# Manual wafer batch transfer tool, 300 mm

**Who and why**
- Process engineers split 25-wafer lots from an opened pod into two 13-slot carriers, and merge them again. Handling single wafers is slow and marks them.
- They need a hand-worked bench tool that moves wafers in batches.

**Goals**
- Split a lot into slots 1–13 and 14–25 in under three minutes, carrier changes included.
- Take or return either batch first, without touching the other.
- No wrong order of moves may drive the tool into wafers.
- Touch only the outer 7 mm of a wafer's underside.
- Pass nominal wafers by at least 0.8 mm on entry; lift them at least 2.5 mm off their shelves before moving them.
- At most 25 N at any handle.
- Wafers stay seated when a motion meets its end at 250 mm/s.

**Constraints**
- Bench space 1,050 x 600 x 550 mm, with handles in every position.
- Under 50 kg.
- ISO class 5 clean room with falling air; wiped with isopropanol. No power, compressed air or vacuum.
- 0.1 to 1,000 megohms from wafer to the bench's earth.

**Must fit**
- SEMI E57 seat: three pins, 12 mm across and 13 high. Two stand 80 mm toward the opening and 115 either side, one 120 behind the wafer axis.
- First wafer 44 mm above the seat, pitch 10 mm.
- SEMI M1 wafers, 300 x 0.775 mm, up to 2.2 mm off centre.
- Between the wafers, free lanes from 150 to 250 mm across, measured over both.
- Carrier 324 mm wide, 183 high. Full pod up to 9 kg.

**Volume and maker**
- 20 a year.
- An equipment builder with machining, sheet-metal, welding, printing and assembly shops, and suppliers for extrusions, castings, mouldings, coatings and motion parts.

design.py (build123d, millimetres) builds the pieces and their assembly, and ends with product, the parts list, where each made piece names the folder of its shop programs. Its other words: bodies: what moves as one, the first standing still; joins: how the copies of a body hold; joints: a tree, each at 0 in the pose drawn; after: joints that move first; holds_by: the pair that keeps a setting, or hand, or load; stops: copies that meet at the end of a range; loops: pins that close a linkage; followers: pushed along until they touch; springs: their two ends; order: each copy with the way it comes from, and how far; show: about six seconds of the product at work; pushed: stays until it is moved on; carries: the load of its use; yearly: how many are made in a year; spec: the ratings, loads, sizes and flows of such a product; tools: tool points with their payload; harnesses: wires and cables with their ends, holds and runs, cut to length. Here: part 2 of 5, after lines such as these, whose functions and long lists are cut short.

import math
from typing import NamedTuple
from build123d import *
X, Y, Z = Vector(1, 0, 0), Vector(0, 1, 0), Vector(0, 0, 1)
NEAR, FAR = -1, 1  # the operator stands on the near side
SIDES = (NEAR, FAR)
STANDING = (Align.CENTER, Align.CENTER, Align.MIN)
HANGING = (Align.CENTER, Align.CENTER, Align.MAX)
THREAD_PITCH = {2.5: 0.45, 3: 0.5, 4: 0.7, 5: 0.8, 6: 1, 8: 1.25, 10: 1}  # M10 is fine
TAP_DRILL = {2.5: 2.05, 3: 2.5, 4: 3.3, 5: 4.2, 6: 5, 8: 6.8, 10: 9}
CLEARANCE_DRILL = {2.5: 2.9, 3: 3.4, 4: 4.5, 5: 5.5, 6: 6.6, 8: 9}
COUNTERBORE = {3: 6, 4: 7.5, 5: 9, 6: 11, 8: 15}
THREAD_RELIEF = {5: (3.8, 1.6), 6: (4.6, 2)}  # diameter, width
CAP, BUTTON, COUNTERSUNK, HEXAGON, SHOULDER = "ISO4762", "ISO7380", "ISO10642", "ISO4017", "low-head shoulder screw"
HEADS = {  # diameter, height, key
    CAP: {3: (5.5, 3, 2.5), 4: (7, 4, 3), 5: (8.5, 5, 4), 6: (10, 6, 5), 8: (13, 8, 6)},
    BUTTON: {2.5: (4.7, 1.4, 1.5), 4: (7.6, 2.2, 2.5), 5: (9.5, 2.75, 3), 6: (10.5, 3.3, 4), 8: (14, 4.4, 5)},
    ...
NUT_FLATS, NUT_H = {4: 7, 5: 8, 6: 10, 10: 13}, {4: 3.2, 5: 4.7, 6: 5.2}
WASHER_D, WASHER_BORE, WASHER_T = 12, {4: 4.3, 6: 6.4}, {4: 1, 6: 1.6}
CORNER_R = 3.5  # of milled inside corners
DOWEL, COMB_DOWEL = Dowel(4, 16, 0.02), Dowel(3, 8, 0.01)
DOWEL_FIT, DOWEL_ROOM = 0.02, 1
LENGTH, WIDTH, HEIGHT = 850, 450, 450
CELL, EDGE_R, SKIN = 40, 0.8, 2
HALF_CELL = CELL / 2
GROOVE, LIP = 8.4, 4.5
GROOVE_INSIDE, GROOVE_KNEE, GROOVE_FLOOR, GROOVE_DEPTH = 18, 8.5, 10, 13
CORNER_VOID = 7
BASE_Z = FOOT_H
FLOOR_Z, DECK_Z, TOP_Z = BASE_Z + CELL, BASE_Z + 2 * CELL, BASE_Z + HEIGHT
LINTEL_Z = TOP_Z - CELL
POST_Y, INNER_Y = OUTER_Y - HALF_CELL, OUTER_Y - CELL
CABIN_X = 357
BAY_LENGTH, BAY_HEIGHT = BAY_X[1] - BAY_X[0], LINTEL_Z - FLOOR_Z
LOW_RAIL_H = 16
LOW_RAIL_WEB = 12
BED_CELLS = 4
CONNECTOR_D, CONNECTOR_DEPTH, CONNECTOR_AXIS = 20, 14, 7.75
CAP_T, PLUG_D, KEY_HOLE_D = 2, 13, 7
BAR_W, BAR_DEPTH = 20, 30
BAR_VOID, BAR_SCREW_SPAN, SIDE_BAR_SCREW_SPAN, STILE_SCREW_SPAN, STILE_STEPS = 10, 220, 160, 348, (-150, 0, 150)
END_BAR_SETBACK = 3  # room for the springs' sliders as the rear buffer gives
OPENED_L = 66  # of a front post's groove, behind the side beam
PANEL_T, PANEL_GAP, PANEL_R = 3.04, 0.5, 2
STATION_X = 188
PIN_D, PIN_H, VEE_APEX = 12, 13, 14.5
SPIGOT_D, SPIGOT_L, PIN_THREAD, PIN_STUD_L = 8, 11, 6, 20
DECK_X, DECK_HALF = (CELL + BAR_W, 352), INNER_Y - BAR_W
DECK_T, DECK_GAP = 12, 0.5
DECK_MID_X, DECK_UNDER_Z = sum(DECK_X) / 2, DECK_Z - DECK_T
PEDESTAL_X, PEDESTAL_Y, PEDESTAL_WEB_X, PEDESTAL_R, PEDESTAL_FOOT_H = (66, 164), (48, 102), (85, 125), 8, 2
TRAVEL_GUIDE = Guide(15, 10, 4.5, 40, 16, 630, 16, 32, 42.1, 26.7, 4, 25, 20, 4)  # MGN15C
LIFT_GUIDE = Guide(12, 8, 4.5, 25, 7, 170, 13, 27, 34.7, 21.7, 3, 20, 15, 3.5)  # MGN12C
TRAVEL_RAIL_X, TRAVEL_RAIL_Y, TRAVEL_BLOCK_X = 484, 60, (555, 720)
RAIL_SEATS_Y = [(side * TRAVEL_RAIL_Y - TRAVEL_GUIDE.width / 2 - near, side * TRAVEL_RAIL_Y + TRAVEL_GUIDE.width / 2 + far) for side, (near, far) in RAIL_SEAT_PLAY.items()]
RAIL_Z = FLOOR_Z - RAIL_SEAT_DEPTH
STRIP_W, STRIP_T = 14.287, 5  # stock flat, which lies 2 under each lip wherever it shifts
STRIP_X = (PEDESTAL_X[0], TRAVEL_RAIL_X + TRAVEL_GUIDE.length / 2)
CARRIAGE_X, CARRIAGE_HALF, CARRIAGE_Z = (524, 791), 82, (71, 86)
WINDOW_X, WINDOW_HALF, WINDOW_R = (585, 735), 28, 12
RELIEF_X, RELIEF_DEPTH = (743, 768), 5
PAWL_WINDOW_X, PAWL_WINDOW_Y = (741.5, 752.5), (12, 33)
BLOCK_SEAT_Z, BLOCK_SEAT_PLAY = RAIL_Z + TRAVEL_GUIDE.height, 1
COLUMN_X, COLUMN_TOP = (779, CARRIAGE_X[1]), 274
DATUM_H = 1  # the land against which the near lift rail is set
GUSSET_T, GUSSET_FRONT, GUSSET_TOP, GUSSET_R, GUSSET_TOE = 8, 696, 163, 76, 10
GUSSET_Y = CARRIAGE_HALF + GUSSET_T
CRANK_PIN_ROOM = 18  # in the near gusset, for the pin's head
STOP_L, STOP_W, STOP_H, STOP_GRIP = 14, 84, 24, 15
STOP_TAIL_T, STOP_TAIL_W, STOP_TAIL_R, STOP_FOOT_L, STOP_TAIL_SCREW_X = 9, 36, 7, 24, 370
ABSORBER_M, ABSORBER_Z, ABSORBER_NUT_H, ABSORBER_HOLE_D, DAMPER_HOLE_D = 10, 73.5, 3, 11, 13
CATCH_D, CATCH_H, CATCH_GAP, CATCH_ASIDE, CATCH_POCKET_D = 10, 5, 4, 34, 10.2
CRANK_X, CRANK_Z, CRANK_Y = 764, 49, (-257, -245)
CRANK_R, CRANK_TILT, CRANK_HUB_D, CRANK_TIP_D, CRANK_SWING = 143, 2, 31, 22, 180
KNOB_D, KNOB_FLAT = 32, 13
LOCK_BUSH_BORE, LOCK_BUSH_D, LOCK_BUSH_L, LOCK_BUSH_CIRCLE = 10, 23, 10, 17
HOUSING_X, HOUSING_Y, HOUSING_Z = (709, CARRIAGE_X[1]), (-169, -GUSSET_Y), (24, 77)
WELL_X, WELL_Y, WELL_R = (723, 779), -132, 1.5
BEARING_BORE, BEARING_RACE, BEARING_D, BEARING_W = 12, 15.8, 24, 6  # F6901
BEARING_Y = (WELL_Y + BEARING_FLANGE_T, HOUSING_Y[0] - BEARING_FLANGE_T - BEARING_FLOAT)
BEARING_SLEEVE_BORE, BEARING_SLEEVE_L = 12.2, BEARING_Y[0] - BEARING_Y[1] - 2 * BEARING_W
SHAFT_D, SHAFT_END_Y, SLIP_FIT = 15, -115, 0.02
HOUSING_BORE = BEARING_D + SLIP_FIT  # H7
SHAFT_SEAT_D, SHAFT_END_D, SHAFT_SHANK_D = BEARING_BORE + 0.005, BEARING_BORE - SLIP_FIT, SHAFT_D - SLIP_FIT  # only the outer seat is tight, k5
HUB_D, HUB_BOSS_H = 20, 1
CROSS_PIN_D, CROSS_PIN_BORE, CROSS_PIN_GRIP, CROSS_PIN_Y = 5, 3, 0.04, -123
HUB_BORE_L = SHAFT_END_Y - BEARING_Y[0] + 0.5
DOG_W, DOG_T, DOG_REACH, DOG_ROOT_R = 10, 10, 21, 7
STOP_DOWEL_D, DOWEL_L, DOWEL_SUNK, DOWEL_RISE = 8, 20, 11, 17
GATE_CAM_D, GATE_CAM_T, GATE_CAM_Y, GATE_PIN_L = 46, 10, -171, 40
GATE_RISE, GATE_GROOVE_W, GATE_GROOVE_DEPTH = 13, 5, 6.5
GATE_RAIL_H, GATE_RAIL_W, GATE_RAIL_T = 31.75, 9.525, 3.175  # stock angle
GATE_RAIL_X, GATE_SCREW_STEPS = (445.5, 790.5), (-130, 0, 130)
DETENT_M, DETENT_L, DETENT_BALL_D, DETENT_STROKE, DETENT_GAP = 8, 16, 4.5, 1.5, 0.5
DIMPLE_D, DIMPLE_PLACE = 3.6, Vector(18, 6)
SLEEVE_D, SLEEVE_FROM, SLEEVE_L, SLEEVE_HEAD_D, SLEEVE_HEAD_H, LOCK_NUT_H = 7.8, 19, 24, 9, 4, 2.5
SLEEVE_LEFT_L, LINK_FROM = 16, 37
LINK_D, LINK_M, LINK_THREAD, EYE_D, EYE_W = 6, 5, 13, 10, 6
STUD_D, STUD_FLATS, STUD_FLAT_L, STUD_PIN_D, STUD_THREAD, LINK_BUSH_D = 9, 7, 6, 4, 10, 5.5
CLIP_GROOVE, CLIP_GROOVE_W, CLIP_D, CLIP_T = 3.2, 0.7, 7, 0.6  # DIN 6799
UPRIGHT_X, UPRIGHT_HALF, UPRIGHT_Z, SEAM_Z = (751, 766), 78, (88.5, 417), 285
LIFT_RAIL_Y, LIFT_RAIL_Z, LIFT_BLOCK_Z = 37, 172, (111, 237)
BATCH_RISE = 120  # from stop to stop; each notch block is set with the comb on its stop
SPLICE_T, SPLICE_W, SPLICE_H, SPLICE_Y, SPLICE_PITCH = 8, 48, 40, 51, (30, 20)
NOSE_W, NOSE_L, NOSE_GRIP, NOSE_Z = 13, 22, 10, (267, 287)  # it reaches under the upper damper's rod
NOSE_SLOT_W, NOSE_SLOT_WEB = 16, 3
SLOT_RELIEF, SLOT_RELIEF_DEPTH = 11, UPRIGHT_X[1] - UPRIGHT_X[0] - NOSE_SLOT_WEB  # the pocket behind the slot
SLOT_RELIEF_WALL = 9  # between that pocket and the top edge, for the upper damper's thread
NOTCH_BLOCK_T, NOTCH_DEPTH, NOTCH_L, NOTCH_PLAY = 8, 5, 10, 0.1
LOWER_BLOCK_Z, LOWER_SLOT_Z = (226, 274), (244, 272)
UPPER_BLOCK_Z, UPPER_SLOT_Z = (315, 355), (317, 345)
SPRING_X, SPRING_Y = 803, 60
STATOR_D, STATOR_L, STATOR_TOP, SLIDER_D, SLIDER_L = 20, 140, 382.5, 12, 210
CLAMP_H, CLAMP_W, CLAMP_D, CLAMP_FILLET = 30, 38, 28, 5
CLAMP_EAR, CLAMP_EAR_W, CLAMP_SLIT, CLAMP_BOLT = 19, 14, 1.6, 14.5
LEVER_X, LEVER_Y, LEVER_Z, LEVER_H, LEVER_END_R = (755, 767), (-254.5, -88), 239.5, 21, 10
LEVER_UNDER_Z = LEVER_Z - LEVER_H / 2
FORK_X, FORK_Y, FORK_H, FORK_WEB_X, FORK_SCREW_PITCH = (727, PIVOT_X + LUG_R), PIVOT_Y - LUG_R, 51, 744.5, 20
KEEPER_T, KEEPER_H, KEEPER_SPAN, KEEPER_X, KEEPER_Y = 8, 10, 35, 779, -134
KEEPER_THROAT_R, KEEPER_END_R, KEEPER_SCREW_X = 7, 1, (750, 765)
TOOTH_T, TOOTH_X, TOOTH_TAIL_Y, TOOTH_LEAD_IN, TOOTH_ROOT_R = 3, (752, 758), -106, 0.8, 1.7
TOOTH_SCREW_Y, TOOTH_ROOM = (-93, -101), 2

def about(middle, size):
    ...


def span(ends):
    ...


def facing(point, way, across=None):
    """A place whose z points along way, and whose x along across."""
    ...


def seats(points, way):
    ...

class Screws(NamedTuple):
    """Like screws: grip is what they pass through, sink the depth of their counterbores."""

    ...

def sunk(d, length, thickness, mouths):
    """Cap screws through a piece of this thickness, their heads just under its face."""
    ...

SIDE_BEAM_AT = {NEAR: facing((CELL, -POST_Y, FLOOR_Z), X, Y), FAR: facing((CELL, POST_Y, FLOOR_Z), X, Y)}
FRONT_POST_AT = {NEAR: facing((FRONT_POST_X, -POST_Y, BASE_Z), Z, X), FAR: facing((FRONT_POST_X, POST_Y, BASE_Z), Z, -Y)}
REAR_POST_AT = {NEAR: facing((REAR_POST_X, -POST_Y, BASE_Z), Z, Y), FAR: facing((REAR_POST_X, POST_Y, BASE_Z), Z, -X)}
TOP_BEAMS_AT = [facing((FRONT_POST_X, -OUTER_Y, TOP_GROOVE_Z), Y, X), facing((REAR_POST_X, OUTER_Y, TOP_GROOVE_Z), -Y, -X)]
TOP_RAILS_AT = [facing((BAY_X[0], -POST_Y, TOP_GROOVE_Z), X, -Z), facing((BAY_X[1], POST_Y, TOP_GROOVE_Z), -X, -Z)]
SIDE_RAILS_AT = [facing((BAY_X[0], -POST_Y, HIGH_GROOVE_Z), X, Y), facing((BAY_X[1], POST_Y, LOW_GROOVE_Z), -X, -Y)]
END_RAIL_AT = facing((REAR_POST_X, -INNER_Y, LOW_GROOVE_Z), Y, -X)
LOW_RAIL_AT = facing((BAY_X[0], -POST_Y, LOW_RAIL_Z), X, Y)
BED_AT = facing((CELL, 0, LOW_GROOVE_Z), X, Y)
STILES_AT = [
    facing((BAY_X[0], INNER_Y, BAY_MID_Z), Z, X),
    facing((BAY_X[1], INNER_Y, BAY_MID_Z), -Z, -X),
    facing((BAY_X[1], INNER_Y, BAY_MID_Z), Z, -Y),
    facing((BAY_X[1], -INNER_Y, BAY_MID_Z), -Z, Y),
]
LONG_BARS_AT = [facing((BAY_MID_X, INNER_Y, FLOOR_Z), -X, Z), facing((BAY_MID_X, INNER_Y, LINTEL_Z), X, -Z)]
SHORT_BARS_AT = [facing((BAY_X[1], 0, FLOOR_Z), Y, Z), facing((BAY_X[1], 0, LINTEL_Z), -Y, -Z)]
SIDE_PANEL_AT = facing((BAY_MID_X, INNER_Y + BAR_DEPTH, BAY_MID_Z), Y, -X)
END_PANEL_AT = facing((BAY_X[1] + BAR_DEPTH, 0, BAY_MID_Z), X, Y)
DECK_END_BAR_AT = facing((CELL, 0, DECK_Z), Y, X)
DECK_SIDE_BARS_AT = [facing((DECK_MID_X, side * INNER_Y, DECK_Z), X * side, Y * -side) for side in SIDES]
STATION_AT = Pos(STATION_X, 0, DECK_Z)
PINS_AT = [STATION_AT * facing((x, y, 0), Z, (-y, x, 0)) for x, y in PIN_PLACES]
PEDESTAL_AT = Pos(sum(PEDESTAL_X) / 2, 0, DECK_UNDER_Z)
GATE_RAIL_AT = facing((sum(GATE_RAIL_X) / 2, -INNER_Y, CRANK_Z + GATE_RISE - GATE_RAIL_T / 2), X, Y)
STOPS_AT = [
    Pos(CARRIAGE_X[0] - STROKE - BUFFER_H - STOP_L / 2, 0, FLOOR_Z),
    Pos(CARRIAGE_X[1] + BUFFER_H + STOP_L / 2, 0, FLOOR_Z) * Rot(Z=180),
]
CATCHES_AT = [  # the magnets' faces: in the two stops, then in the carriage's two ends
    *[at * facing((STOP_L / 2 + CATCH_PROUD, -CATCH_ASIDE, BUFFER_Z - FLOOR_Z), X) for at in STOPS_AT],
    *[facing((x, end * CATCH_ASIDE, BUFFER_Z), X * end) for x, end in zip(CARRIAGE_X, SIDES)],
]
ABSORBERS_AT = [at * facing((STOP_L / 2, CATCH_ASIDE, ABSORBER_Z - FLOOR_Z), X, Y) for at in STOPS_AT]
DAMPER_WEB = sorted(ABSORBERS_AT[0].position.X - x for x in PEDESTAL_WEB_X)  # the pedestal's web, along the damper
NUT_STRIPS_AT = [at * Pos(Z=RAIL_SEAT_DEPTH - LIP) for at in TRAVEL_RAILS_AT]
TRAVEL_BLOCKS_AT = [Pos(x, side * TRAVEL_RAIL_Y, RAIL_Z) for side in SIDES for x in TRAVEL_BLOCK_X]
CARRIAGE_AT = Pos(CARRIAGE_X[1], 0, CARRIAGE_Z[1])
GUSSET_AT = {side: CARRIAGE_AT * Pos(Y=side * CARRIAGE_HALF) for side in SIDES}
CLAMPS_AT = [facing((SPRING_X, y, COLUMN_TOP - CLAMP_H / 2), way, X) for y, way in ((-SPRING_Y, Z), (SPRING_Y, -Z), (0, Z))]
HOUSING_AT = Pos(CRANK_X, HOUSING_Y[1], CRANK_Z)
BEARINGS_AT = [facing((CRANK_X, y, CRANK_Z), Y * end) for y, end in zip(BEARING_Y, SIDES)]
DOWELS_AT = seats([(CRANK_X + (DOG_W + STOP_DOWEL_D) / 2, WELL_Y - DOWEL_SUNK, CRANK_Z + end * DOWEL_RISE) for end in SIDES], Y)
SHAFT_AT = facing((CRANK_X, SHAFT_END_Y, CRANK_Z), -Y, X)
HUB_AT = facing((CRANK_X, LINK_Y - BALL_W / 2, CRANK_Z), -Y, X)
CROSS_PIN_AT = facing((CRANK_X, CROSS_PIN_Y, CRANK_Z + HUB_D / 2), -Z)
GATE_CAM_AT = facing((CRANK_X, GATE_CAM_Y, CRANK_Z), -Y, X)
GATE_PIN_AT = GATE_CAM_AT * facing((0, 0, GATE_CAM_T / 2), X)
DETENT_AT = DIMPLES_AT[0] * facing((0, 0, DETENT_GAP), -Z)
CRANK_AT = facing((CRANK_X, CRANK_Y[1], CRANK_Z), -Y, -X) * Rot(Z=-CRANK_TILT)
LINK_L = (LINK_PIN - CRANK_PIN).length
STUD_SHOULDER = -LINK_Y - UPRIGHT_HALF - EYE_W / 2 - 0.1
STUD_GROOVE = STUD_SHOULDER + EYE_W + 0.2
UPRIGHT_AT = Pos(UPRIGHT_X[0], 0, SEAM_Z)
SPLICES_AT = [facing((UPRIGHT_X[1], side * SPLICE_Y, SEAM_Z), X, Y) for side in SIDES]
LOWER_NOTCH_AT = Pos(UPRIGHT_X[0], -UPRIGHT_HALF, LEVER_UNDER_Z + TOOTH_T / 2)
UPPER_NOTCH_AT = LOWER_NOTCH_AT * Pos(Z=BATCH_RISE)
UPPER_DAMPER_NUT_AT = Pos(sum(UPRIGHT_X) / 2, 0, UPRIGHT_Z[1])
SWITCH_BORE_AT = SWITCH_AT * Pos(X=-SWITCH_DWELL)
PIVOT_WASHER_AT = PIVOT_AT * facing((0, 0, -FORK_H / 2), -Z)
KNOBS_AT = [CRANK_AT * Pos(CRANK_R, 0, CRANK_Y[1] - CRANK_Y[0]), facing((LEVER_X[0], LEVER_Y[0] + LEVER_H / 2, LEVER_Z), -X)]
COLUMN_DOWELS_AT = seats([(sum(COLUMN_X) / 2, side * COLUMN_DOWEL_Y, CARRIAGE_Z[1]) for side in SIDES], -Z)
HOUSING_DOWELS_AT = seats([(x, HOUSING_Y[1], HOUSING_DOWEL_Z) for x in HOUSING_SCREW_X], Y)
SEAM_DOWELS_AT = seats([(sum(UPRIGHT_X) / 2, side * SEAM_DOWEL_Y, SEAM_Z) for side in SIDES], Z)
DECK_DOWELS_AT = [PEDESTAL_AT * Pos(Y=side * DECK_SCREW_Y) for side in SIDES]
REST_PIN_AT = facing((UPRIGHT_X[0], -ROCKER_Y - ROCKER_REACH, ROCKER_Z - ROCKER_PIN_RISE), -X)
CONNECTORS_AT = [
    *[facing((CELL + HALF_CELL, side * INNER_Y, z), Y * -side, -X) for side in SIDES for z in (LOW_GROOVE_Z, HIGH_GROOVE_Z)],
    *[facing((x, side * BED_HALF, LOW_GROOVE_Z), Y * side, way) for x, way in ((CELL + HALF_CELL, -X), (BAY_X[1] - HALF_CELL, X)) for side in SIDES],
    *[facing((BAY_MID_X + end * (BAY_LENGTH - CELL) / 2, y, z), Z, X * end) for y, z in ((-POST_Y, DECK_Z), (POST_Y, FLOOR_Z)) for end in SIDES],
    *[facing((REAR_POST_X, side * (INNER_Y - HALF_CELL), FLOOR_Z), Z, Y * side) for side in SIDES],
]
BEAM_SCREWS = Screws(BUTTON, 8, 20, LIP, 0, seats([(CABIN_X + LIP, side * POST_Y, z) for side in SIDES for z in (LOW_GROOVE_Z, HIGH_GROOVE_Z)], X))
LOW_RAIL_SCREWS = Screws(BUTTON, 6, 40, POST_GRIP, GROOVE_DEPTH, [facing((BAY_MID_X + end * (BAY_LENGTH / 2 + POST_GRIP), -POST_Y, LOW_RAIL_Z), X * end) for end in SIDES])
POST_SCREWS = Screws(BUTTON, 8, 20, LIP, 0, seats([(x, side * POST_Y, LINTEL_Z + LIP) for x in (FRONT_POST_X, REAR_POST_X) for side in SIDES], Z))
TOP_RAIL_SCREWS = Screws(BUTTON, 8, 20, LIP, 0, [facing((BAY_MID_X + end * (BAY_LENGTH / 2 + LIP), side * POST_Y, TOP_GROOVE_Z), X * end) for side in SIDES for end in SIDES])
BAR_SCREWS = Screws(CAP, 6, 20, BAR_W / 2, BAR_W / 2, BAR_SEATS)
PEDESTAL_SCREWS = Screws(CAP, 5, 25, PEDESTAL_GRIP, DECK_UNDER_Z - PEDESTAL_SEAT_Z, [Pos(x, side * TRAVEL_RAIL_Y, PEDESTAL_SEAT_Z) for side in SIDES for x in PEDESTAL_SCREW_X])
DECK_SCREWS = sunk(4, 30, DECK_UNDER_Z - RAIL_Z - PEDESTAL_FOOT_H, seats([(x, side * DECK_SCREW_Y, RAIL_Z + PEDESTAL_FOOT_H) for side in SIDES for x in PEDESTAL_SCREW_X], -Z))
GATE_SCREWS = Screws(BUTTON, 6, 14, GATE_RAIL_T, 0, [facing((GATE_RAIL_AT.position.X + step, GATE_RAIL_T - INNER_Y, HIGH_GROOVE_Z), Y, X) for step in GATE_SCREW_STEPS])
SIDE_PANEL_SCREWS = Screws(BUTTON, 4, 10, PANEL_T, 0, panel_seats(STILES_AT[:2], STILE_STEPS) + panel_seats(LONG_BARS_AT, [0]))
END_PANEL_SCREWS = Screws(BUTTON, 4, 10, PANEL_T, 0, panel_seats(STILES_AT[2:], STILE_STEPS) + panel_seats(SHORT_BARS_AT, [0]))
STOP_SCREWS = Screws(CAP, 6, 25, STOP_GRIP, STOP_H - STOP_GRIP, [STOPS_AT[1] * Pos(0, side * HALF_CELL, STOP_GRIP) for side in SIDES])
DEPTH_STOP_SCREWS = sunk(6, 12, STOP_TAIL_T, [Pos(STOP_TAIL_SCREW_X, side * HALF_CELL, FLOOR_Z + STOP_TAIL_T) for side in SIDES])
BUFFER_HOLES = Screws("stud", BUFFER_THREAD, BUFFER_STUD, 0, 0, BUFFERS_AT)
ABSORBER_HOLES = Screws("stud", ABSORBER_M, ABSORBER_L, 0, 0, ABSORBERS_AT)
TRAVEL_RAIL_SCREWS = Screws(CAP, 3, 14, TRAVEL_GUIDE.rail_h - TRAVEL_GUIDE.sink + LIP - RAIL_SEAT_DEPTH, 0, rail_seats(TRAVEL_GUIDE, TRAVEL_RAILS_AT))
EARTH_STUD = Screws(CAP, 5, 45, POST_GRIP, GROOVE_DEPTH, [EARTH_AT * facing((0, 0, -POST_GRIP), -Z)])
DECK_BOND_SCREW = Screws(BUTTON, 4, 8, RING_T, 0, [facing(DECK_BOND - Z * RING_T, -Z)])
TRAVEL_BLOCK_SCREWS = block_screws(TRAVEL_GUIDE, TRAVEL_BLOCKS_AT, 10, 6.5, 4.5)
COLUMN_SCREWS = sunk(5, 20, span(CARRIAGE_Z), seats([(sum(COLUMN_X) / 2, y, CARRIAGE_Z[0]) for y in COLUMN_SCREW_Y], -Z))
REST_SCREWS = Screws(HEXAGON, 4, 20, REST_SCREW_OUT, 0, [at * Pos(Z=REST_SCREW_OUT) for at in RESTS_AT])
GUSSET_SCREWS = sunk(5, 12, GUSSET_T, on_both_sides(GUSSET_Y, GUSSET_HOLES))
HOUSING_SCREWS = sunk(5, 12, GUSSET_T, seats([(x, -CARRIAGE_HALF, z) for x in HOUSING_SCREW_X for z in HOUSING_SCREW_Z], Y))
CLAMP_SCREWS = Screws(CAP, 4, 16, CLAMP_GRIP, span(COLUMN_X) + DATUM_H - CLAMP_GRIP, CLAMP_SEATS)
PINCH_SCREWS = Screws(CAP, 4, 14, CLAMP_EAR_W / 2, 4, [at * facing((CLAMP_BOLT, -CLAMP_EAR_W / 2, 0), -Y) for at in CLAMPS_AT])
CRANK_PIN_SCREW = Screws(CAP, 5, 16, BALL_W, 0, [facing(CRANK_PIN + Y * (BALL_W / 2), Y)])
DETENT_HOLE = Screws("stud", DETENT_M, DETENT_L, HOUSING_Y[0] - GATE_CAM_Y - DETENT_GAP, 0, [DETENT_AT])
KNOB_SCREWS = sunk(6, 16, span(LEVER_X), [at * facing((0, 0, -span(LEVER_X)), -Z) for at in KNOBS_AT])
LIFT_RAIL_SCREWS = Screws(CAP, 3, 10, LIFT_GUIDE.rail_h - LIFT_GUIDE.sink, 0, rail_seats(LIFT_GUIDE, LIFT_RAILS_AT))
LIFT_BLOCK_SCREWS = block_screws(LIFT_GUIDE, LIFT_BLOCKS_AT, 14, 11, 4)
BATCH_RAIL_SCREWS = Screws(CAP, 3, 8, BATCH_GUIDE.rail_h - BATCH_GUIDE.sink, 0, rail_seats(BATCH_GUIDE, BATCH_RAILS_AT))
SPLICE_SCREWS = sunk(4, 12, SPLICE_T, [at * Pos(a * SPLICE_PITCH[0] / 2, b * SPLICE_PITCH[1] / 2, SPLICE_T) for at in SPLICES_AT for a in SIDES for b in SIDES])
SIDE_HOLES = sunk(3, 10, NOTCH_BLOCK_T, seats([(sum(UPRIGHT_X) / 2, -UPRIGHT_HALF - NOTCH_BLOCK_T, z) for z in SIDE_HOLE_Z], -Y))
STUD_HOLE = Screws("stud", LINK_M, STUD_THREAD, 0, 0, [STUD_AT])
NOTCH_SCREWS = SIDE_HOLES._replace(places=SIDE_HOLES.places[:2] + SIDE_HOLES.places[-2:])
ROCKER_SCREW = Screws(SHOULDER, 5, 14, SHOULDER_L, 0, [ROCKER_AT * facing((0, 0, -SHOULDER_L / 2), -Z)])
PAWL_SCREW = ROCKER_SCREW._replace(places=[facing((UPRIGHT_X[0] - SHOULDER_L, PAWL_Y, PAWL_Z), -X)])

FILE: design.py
KEEPER_SCREWS = sunk(4, 12, KEEPER_T, seats([(x, FORK_Y - KEEPER_T, z) for x in KEEPER_SCREW_X for z in about(LEVER_Z, KEEPER_SPAN)], -Y))
TOOTH_SCREWS = Screws(COUNTERSUNK, 3, 10, TOOTH_T, 0, seats([(sum(LEVER_X) / 2, y, LEVER_UNDER_Z) for y in TOOTH_SCREW_Y], -Z))
PIVOT_SCREW = Screws(BUTTON, 4, 8, WASHER_T[4], 0, [PIVOT_WASHER_AT * Pos(Z=WASHER_T[4])])


# Features that many pieces share. "at" is where the piece's origin lies, so that mating pieces take their sizes from one layout.


def plan_view(at, z):
    """The datum plane at height z, sketched in the layout's x and y."""
    return Plane(at.inverse() * Plane.XY.offset(z).location)


def side_view(at, y):
    """The datum plane at y, sketched in the layout's x and z; it extrudes toward the operator."""
    return Plane(at.inverse() * Plane.XZ.offset(-y).location)


def end_view(at, x):
    """The datum plane at x, sketched in the layout's y and z."""
    return Plane(at.inverse() * Plane.YZ.offset(x).location)


def block(at, xs, ys, zs, mode=Mode.ADD):
    with Locations(at.inverse() * Pos(sum(xs) / 2, sum(ys) / 2, sum(zs) / 2)):
        Box(span(xs), span(ys), span(zs), mode=mode)


def rectangle(us, vs, radius=0, mode=Mode.ADD):
    with Locations((sum(us) / 2, sum(vs) / 2)):
        if radius:
            RectangleRounded(span(us), span(vs), radius, mode=mode)
        else:
            Rectangle(span(us), span(vs), mode=mode)


def upright_slot(u, vs, width):
    with Locations((u, sum(vs) / 2)):
        SlotOverall(span(vs), width, rotation=90)


def corners(sketch, *points):
    return [sketch.vertices().sort_by_distance((*point, 0))[0] for point in points]


def drill(at, places, d, start, end):
    """Holes from start to end below each of the places."""
    with Locations(*[at.inverse() * place * Pos(Z=-start) for place in places]):
        Cylinder(d / 2, end - start, align=HANGING, mode=Mode.SUBTRACT)


def countersinks(at, screws):
    head_d, head_h, _ = HEADS[COUNTERSUNK][screws.d]
    with Locations(*[at.inverse() * place for place in screws.places]):
        Cone(screws.d / 2, head_d / 2, head_h, align=HANGING, mode=Mode.SUBTRACT)


def clearance_holes(at, screws):
    drill(at, screws.places, CLEARANCE_DRILL[screws.d], 0, screws.grip)
    if screws.sink:
        drill(at, screws.places, COUNTERBORE[screws.d], -screws.sink, 0)
    if screws.standard == COUNTERSUNK:
        countersinks(at, screws)


def thread_depth(screws):
    """The thread runs a pitch and a half past the screw's tip, to the next half millimetre."""
    return math.ceil(2 * (screws.length - screws.grip + 1.5 * THREAD_PITCH[screws.d])) / 2


def tapped_holes(at, screws, through=0):
    end = screws.grip + (through or thread_depth(screws))
    drill(at, screws.places, screws.d, screws.grip, end)
    if not through:
        drill(at, screws.places, TAP_DRILL[screws.d], end, end + 2 * THREAD_PITCH[screws.d])


def dowel_holes(at, places, dowel=DOWEL):
    """Blind holes on either side of a joint face: a press fit below it, a slip fit above."""
    depth = dowel.length / 2 + DOWEL_ROOM
    drill(at, places, dowel.d - DOWEL_FIT, 0, depth)
    drill(at, places, dowel.d + dowel.play, -depth, 0)


def stud(d, tip, shoulder):
    """The steps of a threaded end and of the relief under its shoulder."""
    relief_d, relief_w = THREAD_RELIEF[d]
    return (d, tip, shoulder - relief_w), (relief_d, shoulder - relief_w, shoulder)


def turned(*steps):
    """Cylinders on the z axis, each (diameter, from, to)."""
    for d, start, end in steps:
        with Locations((0, 0, start)):
            Cylinder(d / 2, end - start, align=STANDING)


def end_rims(part):
    """The outer edges of a turned piece's two end faces."""
    ends = part.faces().filter_by(Plane.XY).sort_by(Axis.Z)
    return ends[0].outer_wire().edges() + ends[-1].outer_wire().edges()


def rims(part, d, *heights):
    """A turned piece's circular edges of diameter d at these heights."""
    circles = part.edges().filter_by(GeomType.CIRCLE)
    return [edge for edge in circles for z in heights if math.isclose(edge.radius, d / 2) and math.isclose(edge.arc_center.Z, z, abs_tol=1e-6)]


def mirrored(piece, plane=Plane.XZ):
    with BuildPart() as other:
        add(piece)
        mirror(about=plane, mode=Mode.REPLACE)
    return other.part


# Frame


def profile_section(columns, rows, open_faces):
    """A profile of 40 mm cells. Grooves are open on the faces at these angles from +x, and skinned over on the others."""
    cells = [(CELL * (i - (columns - 1) / 2), CELL * (j - (rows - 1) / 2)) for i in range(columns) for j in range(rows)]
    floor, knee, side = HALF_CELL - GROOVE_DEPTH, HALF_CELL - GROOVE_KNEE, GROOVE_INSIDE / 2
    with BuildSketch() as section:
        RectangleRounded(columns * CELL, rows * CELL, EDGE_R)
        with Locations(*cells):
            Circle(TAP_DRILL[8] / 2, mode=Mode.SUBTRACT)
        with GridLocations(columns * CELL - 2 * SKIN - CORNER_VOID, rows * CELL - 2 * SKIN - CORNER_VOID, 2, 2):
            Rectangle(CORNER_VOID, CORNER_VOID, mode=Mode.SUBTRACT)
        for x, y in cells:
            for angle, dx, dy in ((0, CELL, 0), (90, 0, CELL), (180, -CELL, 0), (270, 0, -CELL)):
                if (x + dx, y + dy) in cells:
                    web = HALF_CELL - side
                    half = [(floor, GROOVE_FLOOR / 2), (web, side), (web, HALF_CELL - SKIN), (HALF_CELL, HALF_CELL - SKIN)]
                else:
                    mouth = HALF_CELL if angle in open_faces else HALF_CELL - SKIN
                    half = [(floor, GROOVE_FLOOR / 2), (knee, side), (HALF_CELL - LIP, side), (HALF_CELL - LIP, GROOVE / 2), (mouth, GROOVE / 2)]
                with Locations(Pos(x, y) * Rot(Z=angle)):
                    Polygon(*[(u, -v) for u, v in half], *half[::-1], align=None, mode=Mode.SUBTRACT)
    return section.sketch


def profile(length, columns=1, rows=1, open_faces=(0, 90)):
    extrude(profile_section(columns, rows, open_faces), length)


def connector_bores(at):
    drill(at, CONNECTORS_AT, CONNECTOR_D, 0, CONNECTOR_DEPTH)


def make_front_beam():
    with BuildPart() as beam:
        profile(WIDTH, rows=2)
    return beam.part


def make_near_side_beam():
    with BuildPart() as beam:
        profile(CABIN_X - CELL, rows=2)
        connector_bores(SIDE_BEAM_AT[NEAR])
        tapped_holes(SIDE_BEAM_AT[NEAR], BEAM_SCREWS)
    return beam.part


def make_far_side_beam():
    return mirrored(make_near_side_beam(), Plane.YZ)


def post(at, *crossing):
    with BuildPart() as upright:
        profile(LINTEL_Z - BASE_Z)
        tapped_holes(at, POST_SCREWS)
        for screws in crossing:
            clearance_holes(at, screws)
    return upright.part


def front_post(at, *crossing):
    """Its groove is opened at the foot and slides over the side beam's button heads; the key reaches them through the cross holes."""
    with BuildPart() as upright:
        add(post(at, *crossing))
        with BuildSketch(end_view(at, CABIN_X)):
            upright_slot(at.position.Y, about(BASE_Z, 2 * OPENED_L), GROOVE)
        extrude(amount=SKIN, mode=Mode.SUBTRACT)
        drill(at, BEAM_SCREWS.places, KEY_HOLE_D, -CELL, 0)
    return upright.part


def make_near_front_post():
    return front_post(FRONT_POST_AT[NEAR], LOW_RAIL_SCREWS)


def make_far_front_post():
    return front_post(FRONT_POST_AT[FAR])


def make_near_rear_post():
    return post(REAR_POST_AT[NEAR], LOW_RAIL_SCREWS)


def make_far_rear_post():
    return post(REAR_POST_AT[FAR])


def make_top_beam():
    """The button heads lie in its grooves; the key reaches them through the cross holes."""
    with BuildPart() as beam:
        profile(WIDTH)
        drill(TOP_BEAMS_AT[0], POST_SCREWS.places, KEY_HOLE_D, -CELL, 0)
        drill(TOP_BEAMS_AT[0], TOP_RAIL_SCREWS.places, KEY_HOLE_D, -CELL, 0)
    return beam.part


def make_top_rail():
    with BuildPart() as rail:
        profile(BAY_LENGTH)
        tapped_holes(TOP_RAILS_AT[0], TOP_RAIL_SCREWS)
    return rail.part


def make_side_rail():
    """The sill on the near side, the floor rail on the far one."""
    with BuildPart() as rail:
        profile(BAY_LENGTH)
        connector_bores(SIDE_RAILS_AT[0])
    return rail.part


def make_end_rail():
    with BuildPart() as rail:
        profile(2 * INNER_Y)
        connector_bores(END_RAIL_AT)
        clearance_holes(END_RAIL_AT, EARTH_STUD)
    return rail.part


def make_low_rail():
    with BuildPart() as rail:
        with BuildSketch():
            RectangleRounded(CELL, LOW_RAIL_H, EDGE_R)
            Circle(TAP_DRILL[6] / 2, mode=Mode.SUBTRACT)
            for side in SIDES:
                rectangle((side * LOW_RAIL_WEB / 2, side * (HALF_CELL - SKIN)), about(0, LOW_RAIL_H - 2 * SKIN), mode=Mode.SUBTRACT)
        extrude(amount=BAY_LENGTH)
        tapped_holes(LOW_RAIL_AT, LOW_RAIL_SCREWS)
    return rail.part


def bed_section():
    return profile_section(BED_CELLS, 1, open_faces=(0, 90, 180))


def make_bed():
    with BuildPart() as bed:
        extrude(bed_section(), LENGTH - 2 * CELL)
        for walls in RAIL_SEATS_Y:
            block(BED_AT, (0, LENGTH), walls, (RAIL_Z, DECK_Z), Mode.SUBTRACT)
        connector_bores(BED_AT)
        drill(BED_AT, [SWITCH_BORE_AT], CONNECTOR_D, 0, CONNECTOR_DEPTH)  # where the interlock's shoe leaves the groove
    return bed.part


def inner_bar(at, length, fixing, panel_screws=None, setback=0):
    """The 20 x 30 section that frames the panels and the deck, less the setback of its inner face."""
    with BuildPart() as bar:
        with BuildSketch():
            rectangle((0, BAR_W), (setback, BAR_DEPTH), EDGE_R / 2)
            rectangle((SKIN, BAR_W - SKIN), (setback + SKIN, SKIN + BAR_VOID), mode=Mode.SUBTRACT)
        extrude(amount=length / 2, both=True)
        clearance_holes(at, fixing)
        if panel_screws:
            tapped_holes(at, panel_screws)
    return bar.part


def make_panel_stile():
    return inner_bar(STILES_AT[0], BAY_HEIGHT, BAR_SCREWS, SIDE_PANEL_SCREWS)


def make_long_panel_bar():
    return inner_bar(LONG_BARS_AT[0], BAY_LENGTH - 2 * BAR_W, BAR_SCREWS, SIDE_PANEL_SCREWS)


def make_short_panel_bar():
    return inner_bar(SHORT_BARS_AT[1], 2 * (INNER_Y - BAR_W), BAR_SCREWS, END_PANEL_SCREWS, END_BAR_SETBACK)


def make_lower_end_bar():
    """The rear shock absorber reaches through it."""
    with BuildPart() as bar:
        add(make_short_panel_bar())
        drill(SHORT_BARS_AT[0], ABSORBERS_AT, ABSORBER_HOLE_D, STOP_L, STOP_L + BAR_DEPTH)
    return bar.part


def make_gate_rail():
    with BuildPart() as rail:
        with BuildSketch():
            rectangle((0, GATE_RAIL_T), (0, GATE_RAIL_H))
            rectangle((0, GATE_RAIL_W), (0, GATE_RAIL_T))
        extrude(amount=span(GATE_RAIL_X) / 2, both=True)
        clearance_holes(GATE_RAIL_AT, GATE_SCREWS)
    return rail.part


def make_deck_end_bar():
    return inner_bar(DECK_END_BAR_AT, 2 * INNER_Y, BAR_SCREWS)


def make_deck_side_bar():
    return inner_bar(DECK_SIDE_BARS_AT[0], span(DECK_X), BAR_SCREWS)


def panel(at, width, screws):
    with BuildPart() as sheet:
        with BuildSketch():
            RectangleRounded(width - 2 * PANEL_GAP, BAY_HEIGHT - 2 * PANEL_GAP, PANEL_R)
        extrude(amount=PANEL_T)
        clearance_holes(at, screws)
    return sheet.part


def make_side_panel():
    return panel(SIDE_PANEL_AT, BAY_LENGTH, SIDE_PANEL_SCREWS)


def make_end_panel():
    return panel(END_PANEL_AT, 2 * INNER_Y, END_PANEL_SCREWS)


def make_deck():
    with BuildPart() as deck:
        block(STATION_AT, (DECK_X[0] + DECK_GAP, DECK_X[1]), about(0, 2 * (DECK_HALF - DECK_GAP)), (DECK_UNDER_Z, DECK_Z))
        drill(STATION_AT, PINS_AT, SPIGOT_D, 0, DECK_T)
        dowel_holes(STATION_AT, DECK_DOWELS_AT)
        tapped_holes(STATION_AT, DECK_SCREWS)
        tapped_holes(STATION_AT, DECK_BOND_SCREW)
    return deck.part


def make_deck_pedestal():
    """Its two feet stand in the rails' seats; one bay clears the rear pin's nut, and the damper reaches through the other into the web."""
    at, under = PEDESTAL_AT, RAIL_Z + PEDESTAL_FOOT_H
    with BuildPart() as pedestal:
        with BuildSketch(plan_view(at, under)):
            rectangle(PEDESTAL_X, about(0, 2 * PEDESTAL_Y[1]))
            for bay in ((0, PEDESTAL_WEB_X[0]), (PEDESTAL_WEB_X[1], STATION_X)):
                rectangle(bay, about(0, 2 * PEDESTAL_Y[0]), PEDESTAL_R, Mode.SUBTRACT)
        extrude(amount=DECK_UNDER_Z - under)
        for side in SIDES:
            block(at, PEDESTAL_X, about(side * TRAVEL_RAIL_Y, TRAVEL_GUIDE.width), (RAIL_Z, under))
        clearance_holes(at, PEDESTAL_SCREWS)
        clearance_holes(at, DECK_SCREWS)
        dowel_holes(at, DECK_DOWELS_AT)
        drill(at, ABSORBERS_AT[:1], DAMPER_HOLE_D, *DAMPER_WEB)
    return pedestal.part


def make_locating_pin():
    """SEMI E57: the carrier's groove bears at 45 degrees, between the round shoulder and the round tip."""
    tip_r = (VEE_APEX - PIN_H) / (2 - math.sqrt(2))
    tip, shoulder = (tip_r, VEE_APEX - tip_r), (PIN_D / 2, VEE_APEX - PIN_D / 2)
    with BuildPart() as pin:
        with BuildSketch(Plane.XZ) as outline:
            with BuildLine():
                Polyline((0, PIN_H), (0, 0), (PIN_D / 2, 0), shoulder, tip)
                TangentArc(tip, (0, PIN_H), tangent=(-1, 1))
            make_face()
            fillet(corners(outline, shoulder), 3)
        revolve(axis=Axis.Z)
        turned((SPIGOT_D - 0.02, -SPIGOT_L, 0), *stud(PIN_THREAD, -PIN_STUD_L, -SPIGOT_L))
        chamfer(rims(pin, PIN_THREAD, -PIN_STUD_L), 0.7)
        chamfer(rims(pin, SPIGOT_D - 0.02, -SPIGOT_L), 0.5)
    return pin.part


def make_nut_strip():
    with BuildPart() as strip:
        with Locations((sum(STRIP_X) / 2 - TRAVEL_RAIL_X, 0)):
            Box(span(STRIP_X), STRIP_W, STRIP_T, align=HANGING)
        for screws in (TRAVEL_RAIL_SCREWS, PEDESTAL_SCREWS):
            tapped_holes(NUT_STRIPS_AT[0], screws, through=STRIP_T)
    return strip.part


def magnet_pockets(at):
    drill(at, CATCHES_AT, CATCH_POCKET_D, 0, CATCH_H)


def stop_head(at):
    Box(STOP_L, STOP_W, STOP_H, align=STANDING)
    for holes in (BUFFER_HOLES, ABSORBER_HOLES):
        tapped_holes(at, holes, through=STOP_L)
    magnet_pockets(at)

def make_depth_stop():
    """Its tail runs out from under the deck, so that the comb's depth is set with a carrier in place."""
    at = STOPS_AT[0]
    with BuildPart() as stop:
        stop_head(at)
        with BuildSketch(plan_view(at, FLOOR_Z)):
            face, foot = at.position.X + STOP_L / 2, about(STOP_TAIL_SCREW_X, STOP_FOOT_L)
            rectangle((face, foot[1]), about(0, STOP_W))
            for side in SIDES:  # waisted, to clear the damper's nut
                rectangle((face, foot[0]), (side * STOP_TAIL_W / 2, side * STOP_W), STOP_TAIL_R, Mode.SUBTRACT)
        extrude(amount=STOP_TAIL_T)
        clearance_holes(at, DEPTH_STOP_SCREWS)
    return stop.part


def make_stop_block():
    with BuildPart() as stop:
        stop_head(STOPS_AT[1])
        clearance_holes(STOPS_AT[1], STOP_SCREWS)
    return stop.part


# Carriage and crank


def make_carriage_plate():
    at = CARRIAGE_AT
    with BuildPart() as plate:
        with BuildSketch(plan_view(at, CARRIAGE_Z[0])):
            rectangle(CARRIAGE_X, about(0, 2 * CARRIAGE_HALF))
            rectangle(WINDOW_X, about(0, 2 * WINDOW_HALF), WINDOW_R, Mode.SUBTRACT)
            rectangle(PAWL_WINDOW_X, PAWL_WINDOW_Y, CORNER_R, Mode.SUBTRACT)
        extrude(amount=span(CARRIAGE_Z))
        with BuildSketch(plan_view(at, CARRIAGE_Z[0])):  # each guide block bears on the far wall of its seat
            with Locations(*[(seat.position.X, seat.position.Y - BLOCK_SEAT_PLAY / 2) for seat in TRAVEL_BLOCKS_AT]):
                RectangleRounded(TRAVEL_GUIDE.block_l + 2 * CORNER_R + BLOCK_SEAT_PLAY, TRAVEL_GUIDE.block_w + BLOCK_SEAT_PLAY, CORNER_R)
        extrude(amount=BLOCK_SEAT_Z - CARRIAGE_Z[0], mode=Mode.SUBTRACT)
        block(at, RELIEF_X, about(0, 2 * CARRIAGE_HALF), about(CARRIAGE_Z[1], 2 * RELIEF_DEPTH), Mode.SUBTRACT)
        clearance_holes(at, TRAVEL_BLOCK_SCREWS)
        clearance_holes(at, COLUMN_SCREWS)
        drill(at, COLUMN_DOWELS_AT, DOWEL.d + DOWEL.play, -span(CARRIAGE_Z), 0)
        for screws in (GUSSET_SCREWS, REST_SCREWS):
            tapped_holes(at, screws)
        magnet_pockets(at)
    return plate.part


def make_column_plate():
    at = CARRIAGE_AT
    with BuildPart() as plate:
        block(at, COLUMN_X, about(0, 2 * CARRIAGE_HALF), (CARRIAGE_Z[1], COLUMN_TOP))
        rail_edge = LIFT_RAIL_Y - LIFT_GUIDE.width / 2
        block(at, (COLUMN_X[0] - DATUM_H, COLUMN_X[0]), (-rail_edge, rail_edge - 1), (CARRIAGE_Z[1], COLUMN_TOP))
        dowel_holes(at, COLUMN_DOWELS_AT)
        clearance_holes(at, CLAMP_SCREWS)
        for screws in (COLUMN_SCREWS, GUSSET_SCREWS, LIFT_RAIL_SCREWS):
            tapped_holes(at, screws)
    return plate.part


def gusset(at, y, bottom):
    toe, head = (GUSSET_FRONT + GUSSET_TOE, CARRIAGE_Z[1]), (COLUMN_X[0] - 1, GUSSET_TOP)
    with BuildSketch(side_view(at, y)) as outline:
        with BuildLine():
            Polyline(toe, (GUSSET_FRONT, CARRIAGE_Z[1]), (GUSSET_FRONT, bottom), (COLUMN_X[1], bottom), (COLUMN_X[1], GUSSET_TOP), head)
            RadiusArc(head, toe, GUSSET_R)
        make_face()
    extrude(outline.sketch, GUSSET_T, dir=-Y)
    clearance_holes(at, GUSSET_SCREWS)


def make_near_gusset():
    """It reaches down beside the bed and carries the crank housing."""
    at = GUSSET_AT[NEAR]
    with BuildPart() as plate:
        gusset(at, -CARRIAGE_HALF, HOUSING_Z[0])
        clearance_holes(at, HOUSING_SCREWS)
        dowel_holes(at, HOUSING_DOWELS_AT)
        drill(at, [facing((CRANK_X, -GUSSET_Y, CRANK_Z), -Y)], CRANK_PIN_ROOM, 0, GUSSET_T)
    return plate.part


def make_far_gusset():
    with BuildPart() as plate:
        gusset(GUSSET_AT[FAR], GUSSET_Y, CARRIAGE_Z[0])
    return plate.part


def make_stator_clamp():
    at, back = CLAMPS_AT[0], COLUMN_X[1] - SPRING_X
    with BuildPart() as clamp:
        with BuildSketch() as outline:
            Circle(CLAMP_D / 2)
            split(bisect_by=Plane.YZ)
            rectangle((back, 4), about(0, CLAMP_W))
            rectangle((0, CLAMP_EAR), about(0, CLAMP_EAR_W))
            fillet([v for v in outline.vertices() if v.X > 0 and math.isclose(math.hypot(v.X, v.Y), CLAMP_D / 2)], CLAMP_FILLET)
            Circle(STATOR_D / 2, mode=Mode.SUBTRACT)
            rectangle((0, CLAMP_EAR), about(0, CLAMP_SLIT), mode=Mode.SUBTRACT)
        extrude(amount=CLAMP_H / 2, both=True)
        tapped_holes(at, CLAMP_SCREWS)
        clearance_holes(at, PINCH_SCREWS)
        tapped_holes(at, PINCH_SCREWS, through=CLAMP_EAR_W / 2)
    return clamp.part


def make_crank_housing():
    """Both bearings slip into one bore, their flanges at its two ends; the detent is set from the well."""
    at = HOUSING_AT
    with BuildPart() as housing:
        with BuildSketch(plan_view(at, HOUSING_Z[0])):
            rectangle(HOUSING_X, HOUSING_Y)
            rectangle(WELL_X, (WELL_Y, 0), WELL_R, Mode.SUBTRACT)
        extrude(amount=span(HOUSING_Z))
        drill(at, BEARINGS_AT[:1], HOUSING_BORE, -span(BEARING_Y), 0)
        drill(at, DOWELS_AT, STOP_DOWEL_D - DOWEL_FIT, -DOWEL_SUNK, DOWEL_ROOM)
        dowel_holes(at, HOUSING_DOWELS_AT)
        tapped_holes(at, HOUSING_SCREWS)
        tapped_holes(at, DETENT_HOLE)
        drill(at, [DETENT_AT], TAP_DRILL[DETENT_M], 0, span(BEARING_Y))
    return housing.part


def make_crank_shaft():
    shoulder, arm, end = (SHAFT_END_Y - y for y in (BEARING_Y[1], CRANK_Y[1], CRANK_Y[0]))
    seat = shoulder - BEARING_W
    with BuildPart() as shaft:
        turned(
            (SHAFT_END_D, 0, seat),
            (SHAFT_SEAT_D, seat, shoulder),
            (SHAFT_SHANK_D, shoulder, arm),
            (LOCK_BUSH_BORE, arm, end),
        )
        with Locations((0, 0, seat)):  # the outer bearing's lead-in
            Cone(SHAFT_END_D / 2, SHAFT_SEAT_D / 2, 1, align=HANGING)
        chamfer(end_rims(shaft), 0.5)
        chamfer(rims(shaft, SHAFT_SHANK_D, shoulder, arm), 0.2)
        drill(SHAFT_AT, [CROSS_PIN_AT, GATE_PIN_AT], CROSS_PIN_D, -HUB_D, HUB_D)
    return shaft.part


def make_bearing_sleeve():
    """It stands between the inner rings, so that nothing squeezes the balls."""
    with BuildPart() as sleeve:
        turned((SHAFT_D, 0, BEARING_SLEEVE_L))
        chamfer(end_rims(sleeve), 0.2)
        Hole(BEARING_SLEEVE_BORE / 2)
    return sleeve.part


def make_gate_cam():
    with BuildPart() as cam:
        turned((GATE_CAM_D, 0, GATE_CAM_T))
        Hole(SHAFT_D / 2)
        with Locations(*[(0, side * GATE_RISE, GATE_CAM_T) for side in SIDES]):
            Box(GATE_CAM_D, GATE_GROOVE_W, GATE_GROOVE_DEPTH, align=HANGING, mode=Mode.SUBTRACT)
        with Locations(DIMPLE_PLACE, -DIMPLE_PLACE):
            Cone(DIMPLE_D / 2, 0, DIMPLE_D / 2, align=STANDING, mode=Mode.SUBTRACT)
        drill(GATE_CAM_AT, [GATE_PIN_AT], CROSS_PIN_D, *about(0, GATE_CAM_D + 1))
    return cam.part


def make_eccentric_hub():
    back = HUB_AT.position.Y - BEARING_Y[0] - HUB_BOSS_H
    with BuildPart() as hub:
        turned((HUB_D, 0, back - DOG_T), (SHAFT_D, back, back + HUB_BOSS_H))
        with BuildSketch(Plane.XY.offset(back)) as dog:
            Circle(HUB_D / 2)
            rectangle(about(0, DOG_W), (-DOG_REACH, 0))
            fillet(corners(dog, *[(x, -HUB_D / 2) for x in about(0, DOG_W)]), DOG_ROOT_R)
        extrude(amount=-DOG_T)
        drill(HUB_AT, BEARINGS_AT[:1], BEARING_BORE, 0, HUB_BORE_L)
        drill(HUB_AT, [CROSS_PIN_AT], CROSS_PIN_D, -HUB_D / 2 - DOG_REACH, 0)
        tapped_holes(HUB_AT, CRANK_PIN_SCREW)
    return hub.part


def make_crank_arm():
    taper = math.asin((CRANK_HUB_D - CRANK_TIP_D) / 2 / CRANK_R)
    hub, tip = [(x + d / 2 * math.sin(taper), d / 2 * math.cos(taper)) for x, d in ((0, CRANK_HUB_D), (CRANK_R, CRANK_TIP_D))]
    with BuildPart() as arm:
        with BuildSketch():
            with BuildLine():
                ThreePointArc(hub, (-CRANK_HUB_D / 2, 0), (hub[0], -hub[1]))
                Line((hub[0], -hub[1]), (tip[0], -tip[1]))
                ThreePointArc((tip[0], -tip[1]), (CRANK_R + CRANK_TIP_D / 2, 0), tip)
                Line(tip, hub)
            make_face()
            Circle(LOCK_BUSH_D / 2, mode=Mode.SUBTRACT)
        extrude(amount=span(CRANK_Y))
        clearance_holes(CRANK_AT, KNOB_SCREWS)
    return arm.part


def make_ball_knob():
    with BuildPart() as knob:
        with Locations((0, 0, KNOB_FLAT)):
            Sphere(KNOB_D / 2)
        split(bisect_by=Plane.XY)
        tapped_holes(KNOBS_AT[0], KNOB_SCREWS)
    return knob.part


def make_link_sleeve():
    """Its body is slimmer than the nuts, so that a spanner that slants down into the housing's well passes it."""
    with BuildPart() as sleeve:
        turned((SLEEVE_D, 0, SLEEVE_L), (SLEEVE_HEAD_D, SLEEVE_L - SLEEVE_HEAD_H, SLEEVE_L))
        chamfer(end_rims(sleeve), 0.3)
        with BuildSketch(Plane.XY.offset(SLEEVE_L)):
            Circle(SLEEVE_HEAD_D)
            RegularPolygon(NUT_FLATS[LINK_M] / 2, 6, major_radius=False, mode=Mode.SUBTRACT)
        extrude(amount=-SLEEVE_HEAD_H, mode=Mode.SUBTRACT)
        Hole(LINK_M / 2)
    return sleeve.part


def make_link_rod():
    eye = LINK_L - LINK_FROM
    with BuildPart() as rod:
        turned(*stud(LINK_M, 0, LINK_THREAD), (LINK_D, LINK_THREAD, eye - EYE_D / 2), (EYE_D, *about(eye, EYE_D)))
        chamfer([*end_rims(rod), *rims(rod, EYE_D, eye - EYE_D / 2)], 0.6)
        with Locations(*[(side * EYE_W, 0, eye) for side in SIDES]):
            Box(EYE_W, EYE_D, EYE_D, mode=Mode.SUBTRACT)
        with Locations(facing((0, 0, eye), X)):
            Hole(LINK_BUSH_D / 2)
    return rod.part


def make_link_stud():
    with BuildPart() as pivot:
        turned(
            *stud(LINK_M, -STUD_THREAD, 0),
            (STUD_D, 0, STUD_SHOULDER),
            (STUD_PIN_D - 0.04, STUD_SHOULDER, STUD_GROOVE),
            (CLIP_GROOVE, STUD_GROOVE, STUD_GROOVE + CLIP_GROOVE_W),
            (STUD_PIN_D - 0.04, STUD_GROOVE + CLIP_GROOVE_W, STUD_GROOVE + 2),
        )
        chamfer([*end_rims(pivot), *rims(pivot, STUD_D, 0, STUD_SHOULDER)], 0.5)
        with Locations(*[(side * STUD_FLATS, 0, STUD_SHOULDER) for side in SIDES]):  # spanner flats
            Box(STUD_FLATS, STUD_D, 2 * STUD_FLAT_L, mode=Mode.SUBTRACT)
    return pivot.part


# Upright


def upright_half(zs):
    at = UPRIGHT_AT
    block(at, UPRIGHT_X, about(0, 2 * UPRIGHT_HALF), zs)
    for wider, top, depth in ((0, NOSE_Z[1] + BATCH_RISE, span(UPRIGHT_X)), (SLOT_RELIEF, UPRIGHT_Z[1] - SLOT_RELIEF_WALL, SLOT_RELIEF_DEPTH)):
        with BuildSketch(end_view(at, UPRIGHT_X[1])) as slot:
            upright_slot(0, (NOSE_Z[0] - wider, top), NOSE_SLOT_W + 2 * wider)
        extrude(slot.sketch, -depth, mode=Mode.SUBTRACT)
    dowel_holes(at, SEAM_DOWELS_AT)
    for screws in (BATCH_RAIL_SCREWS, SPLICE_SCREWS, SIDE_HOLES):
        tapped_holes(at, screws)


def make_lower_upright():
    with BuildPart() as plate:
        upright_half((UPRIGHT_Z[0], SEAM_Z))
        clearance_holes(UPRIGHT_AT, LIFT_BLOCK_SCREWS)
        for screws in (STUD_HOLE, ROCKER_SCREW, PAWL_SCREW):
            tapped_holes(UPRIGHT_AT, screws)
        dowel_holes(UPRIGHT_AT, [REST_PIN_AT])
    return plate.part


def make_upper_upright():
    with BuildPart() as plate:
        upright_half((SEAM_Z, UPRIGHT_Z[1]))
        into_slot = UPRIGHT_Z[1] - NOSE_Z[1] - BATCH_RISE + NOSE_SLOT_W / 2
        tapped_holes(UPRIGHT_AT, ABSORBER_HOLES._replace(places=[UPPER_DAMPER_NUT_AT]), through=into_slot)
    return plate.part


def make_splice_plate():
    with BuildPart() as plate:
        Box(SPLICE_W, SPLICE_H, SPLICE_T, align=STANDING)
        clearance_holes(SPLICES_AT[0], SPLICE_SCREWS)
    return plate.part


def notch_block(at, zs, slot_zs):
    """Its slot lets the batch's height be set."""
    face, middle = side_view(at, -UPRIGHT_HALF - NOTCH_BLOCK_T), sum(UPRIGHT_X) / 2
    ledge = (COUNTERBORE[3] - CLEARANCE_DRILL[3]) / 2
    with BuildPart() as catch:
        block(at, UPRIGHT_X, (-UPRIGHT_HALF - NOTCH_BLOCK_T, -UPRIGHT_HALF), zs)
        with BuildSketch(face):
            upright_slot(middle, slot_zs, COUNTERBORE[3])
        extrude(amount=-NOTCH_SCREWS.sink, mode=Mode.SUBTRACT)
        with BuildSketch(face):
            upright_slot(middle, (slot_zs[0] + ledge, slot_zs[1] - ledge), CLEARANCE_DRILL[3])
        extrude(amount=-NOTCH_BLOCK_T, mode=Mode.SUBTRACT)
        with BuildSketch(face):
            with Locations((UPRIGHT_X[0], at.position.Z)):
                SlotOverall(2 * NOTCH_L, TOOTH_T + NOTCH_PLAY)
        extrude(amount=-NOTCH_DEPTH, mode=Mode.SUBTRACT)
    return catch.part


def make_lower_notch_block():
    return notch_block(LOWER_NOTCH_AT, LOWER_BLOCK_Z, LOWER_SLOT_Z)


def make_upper_notch_block():
    return notch_block(UPPER_NOTCH_AT, UPPER_BLOCK_Z, UPPER_SLOT_Z)
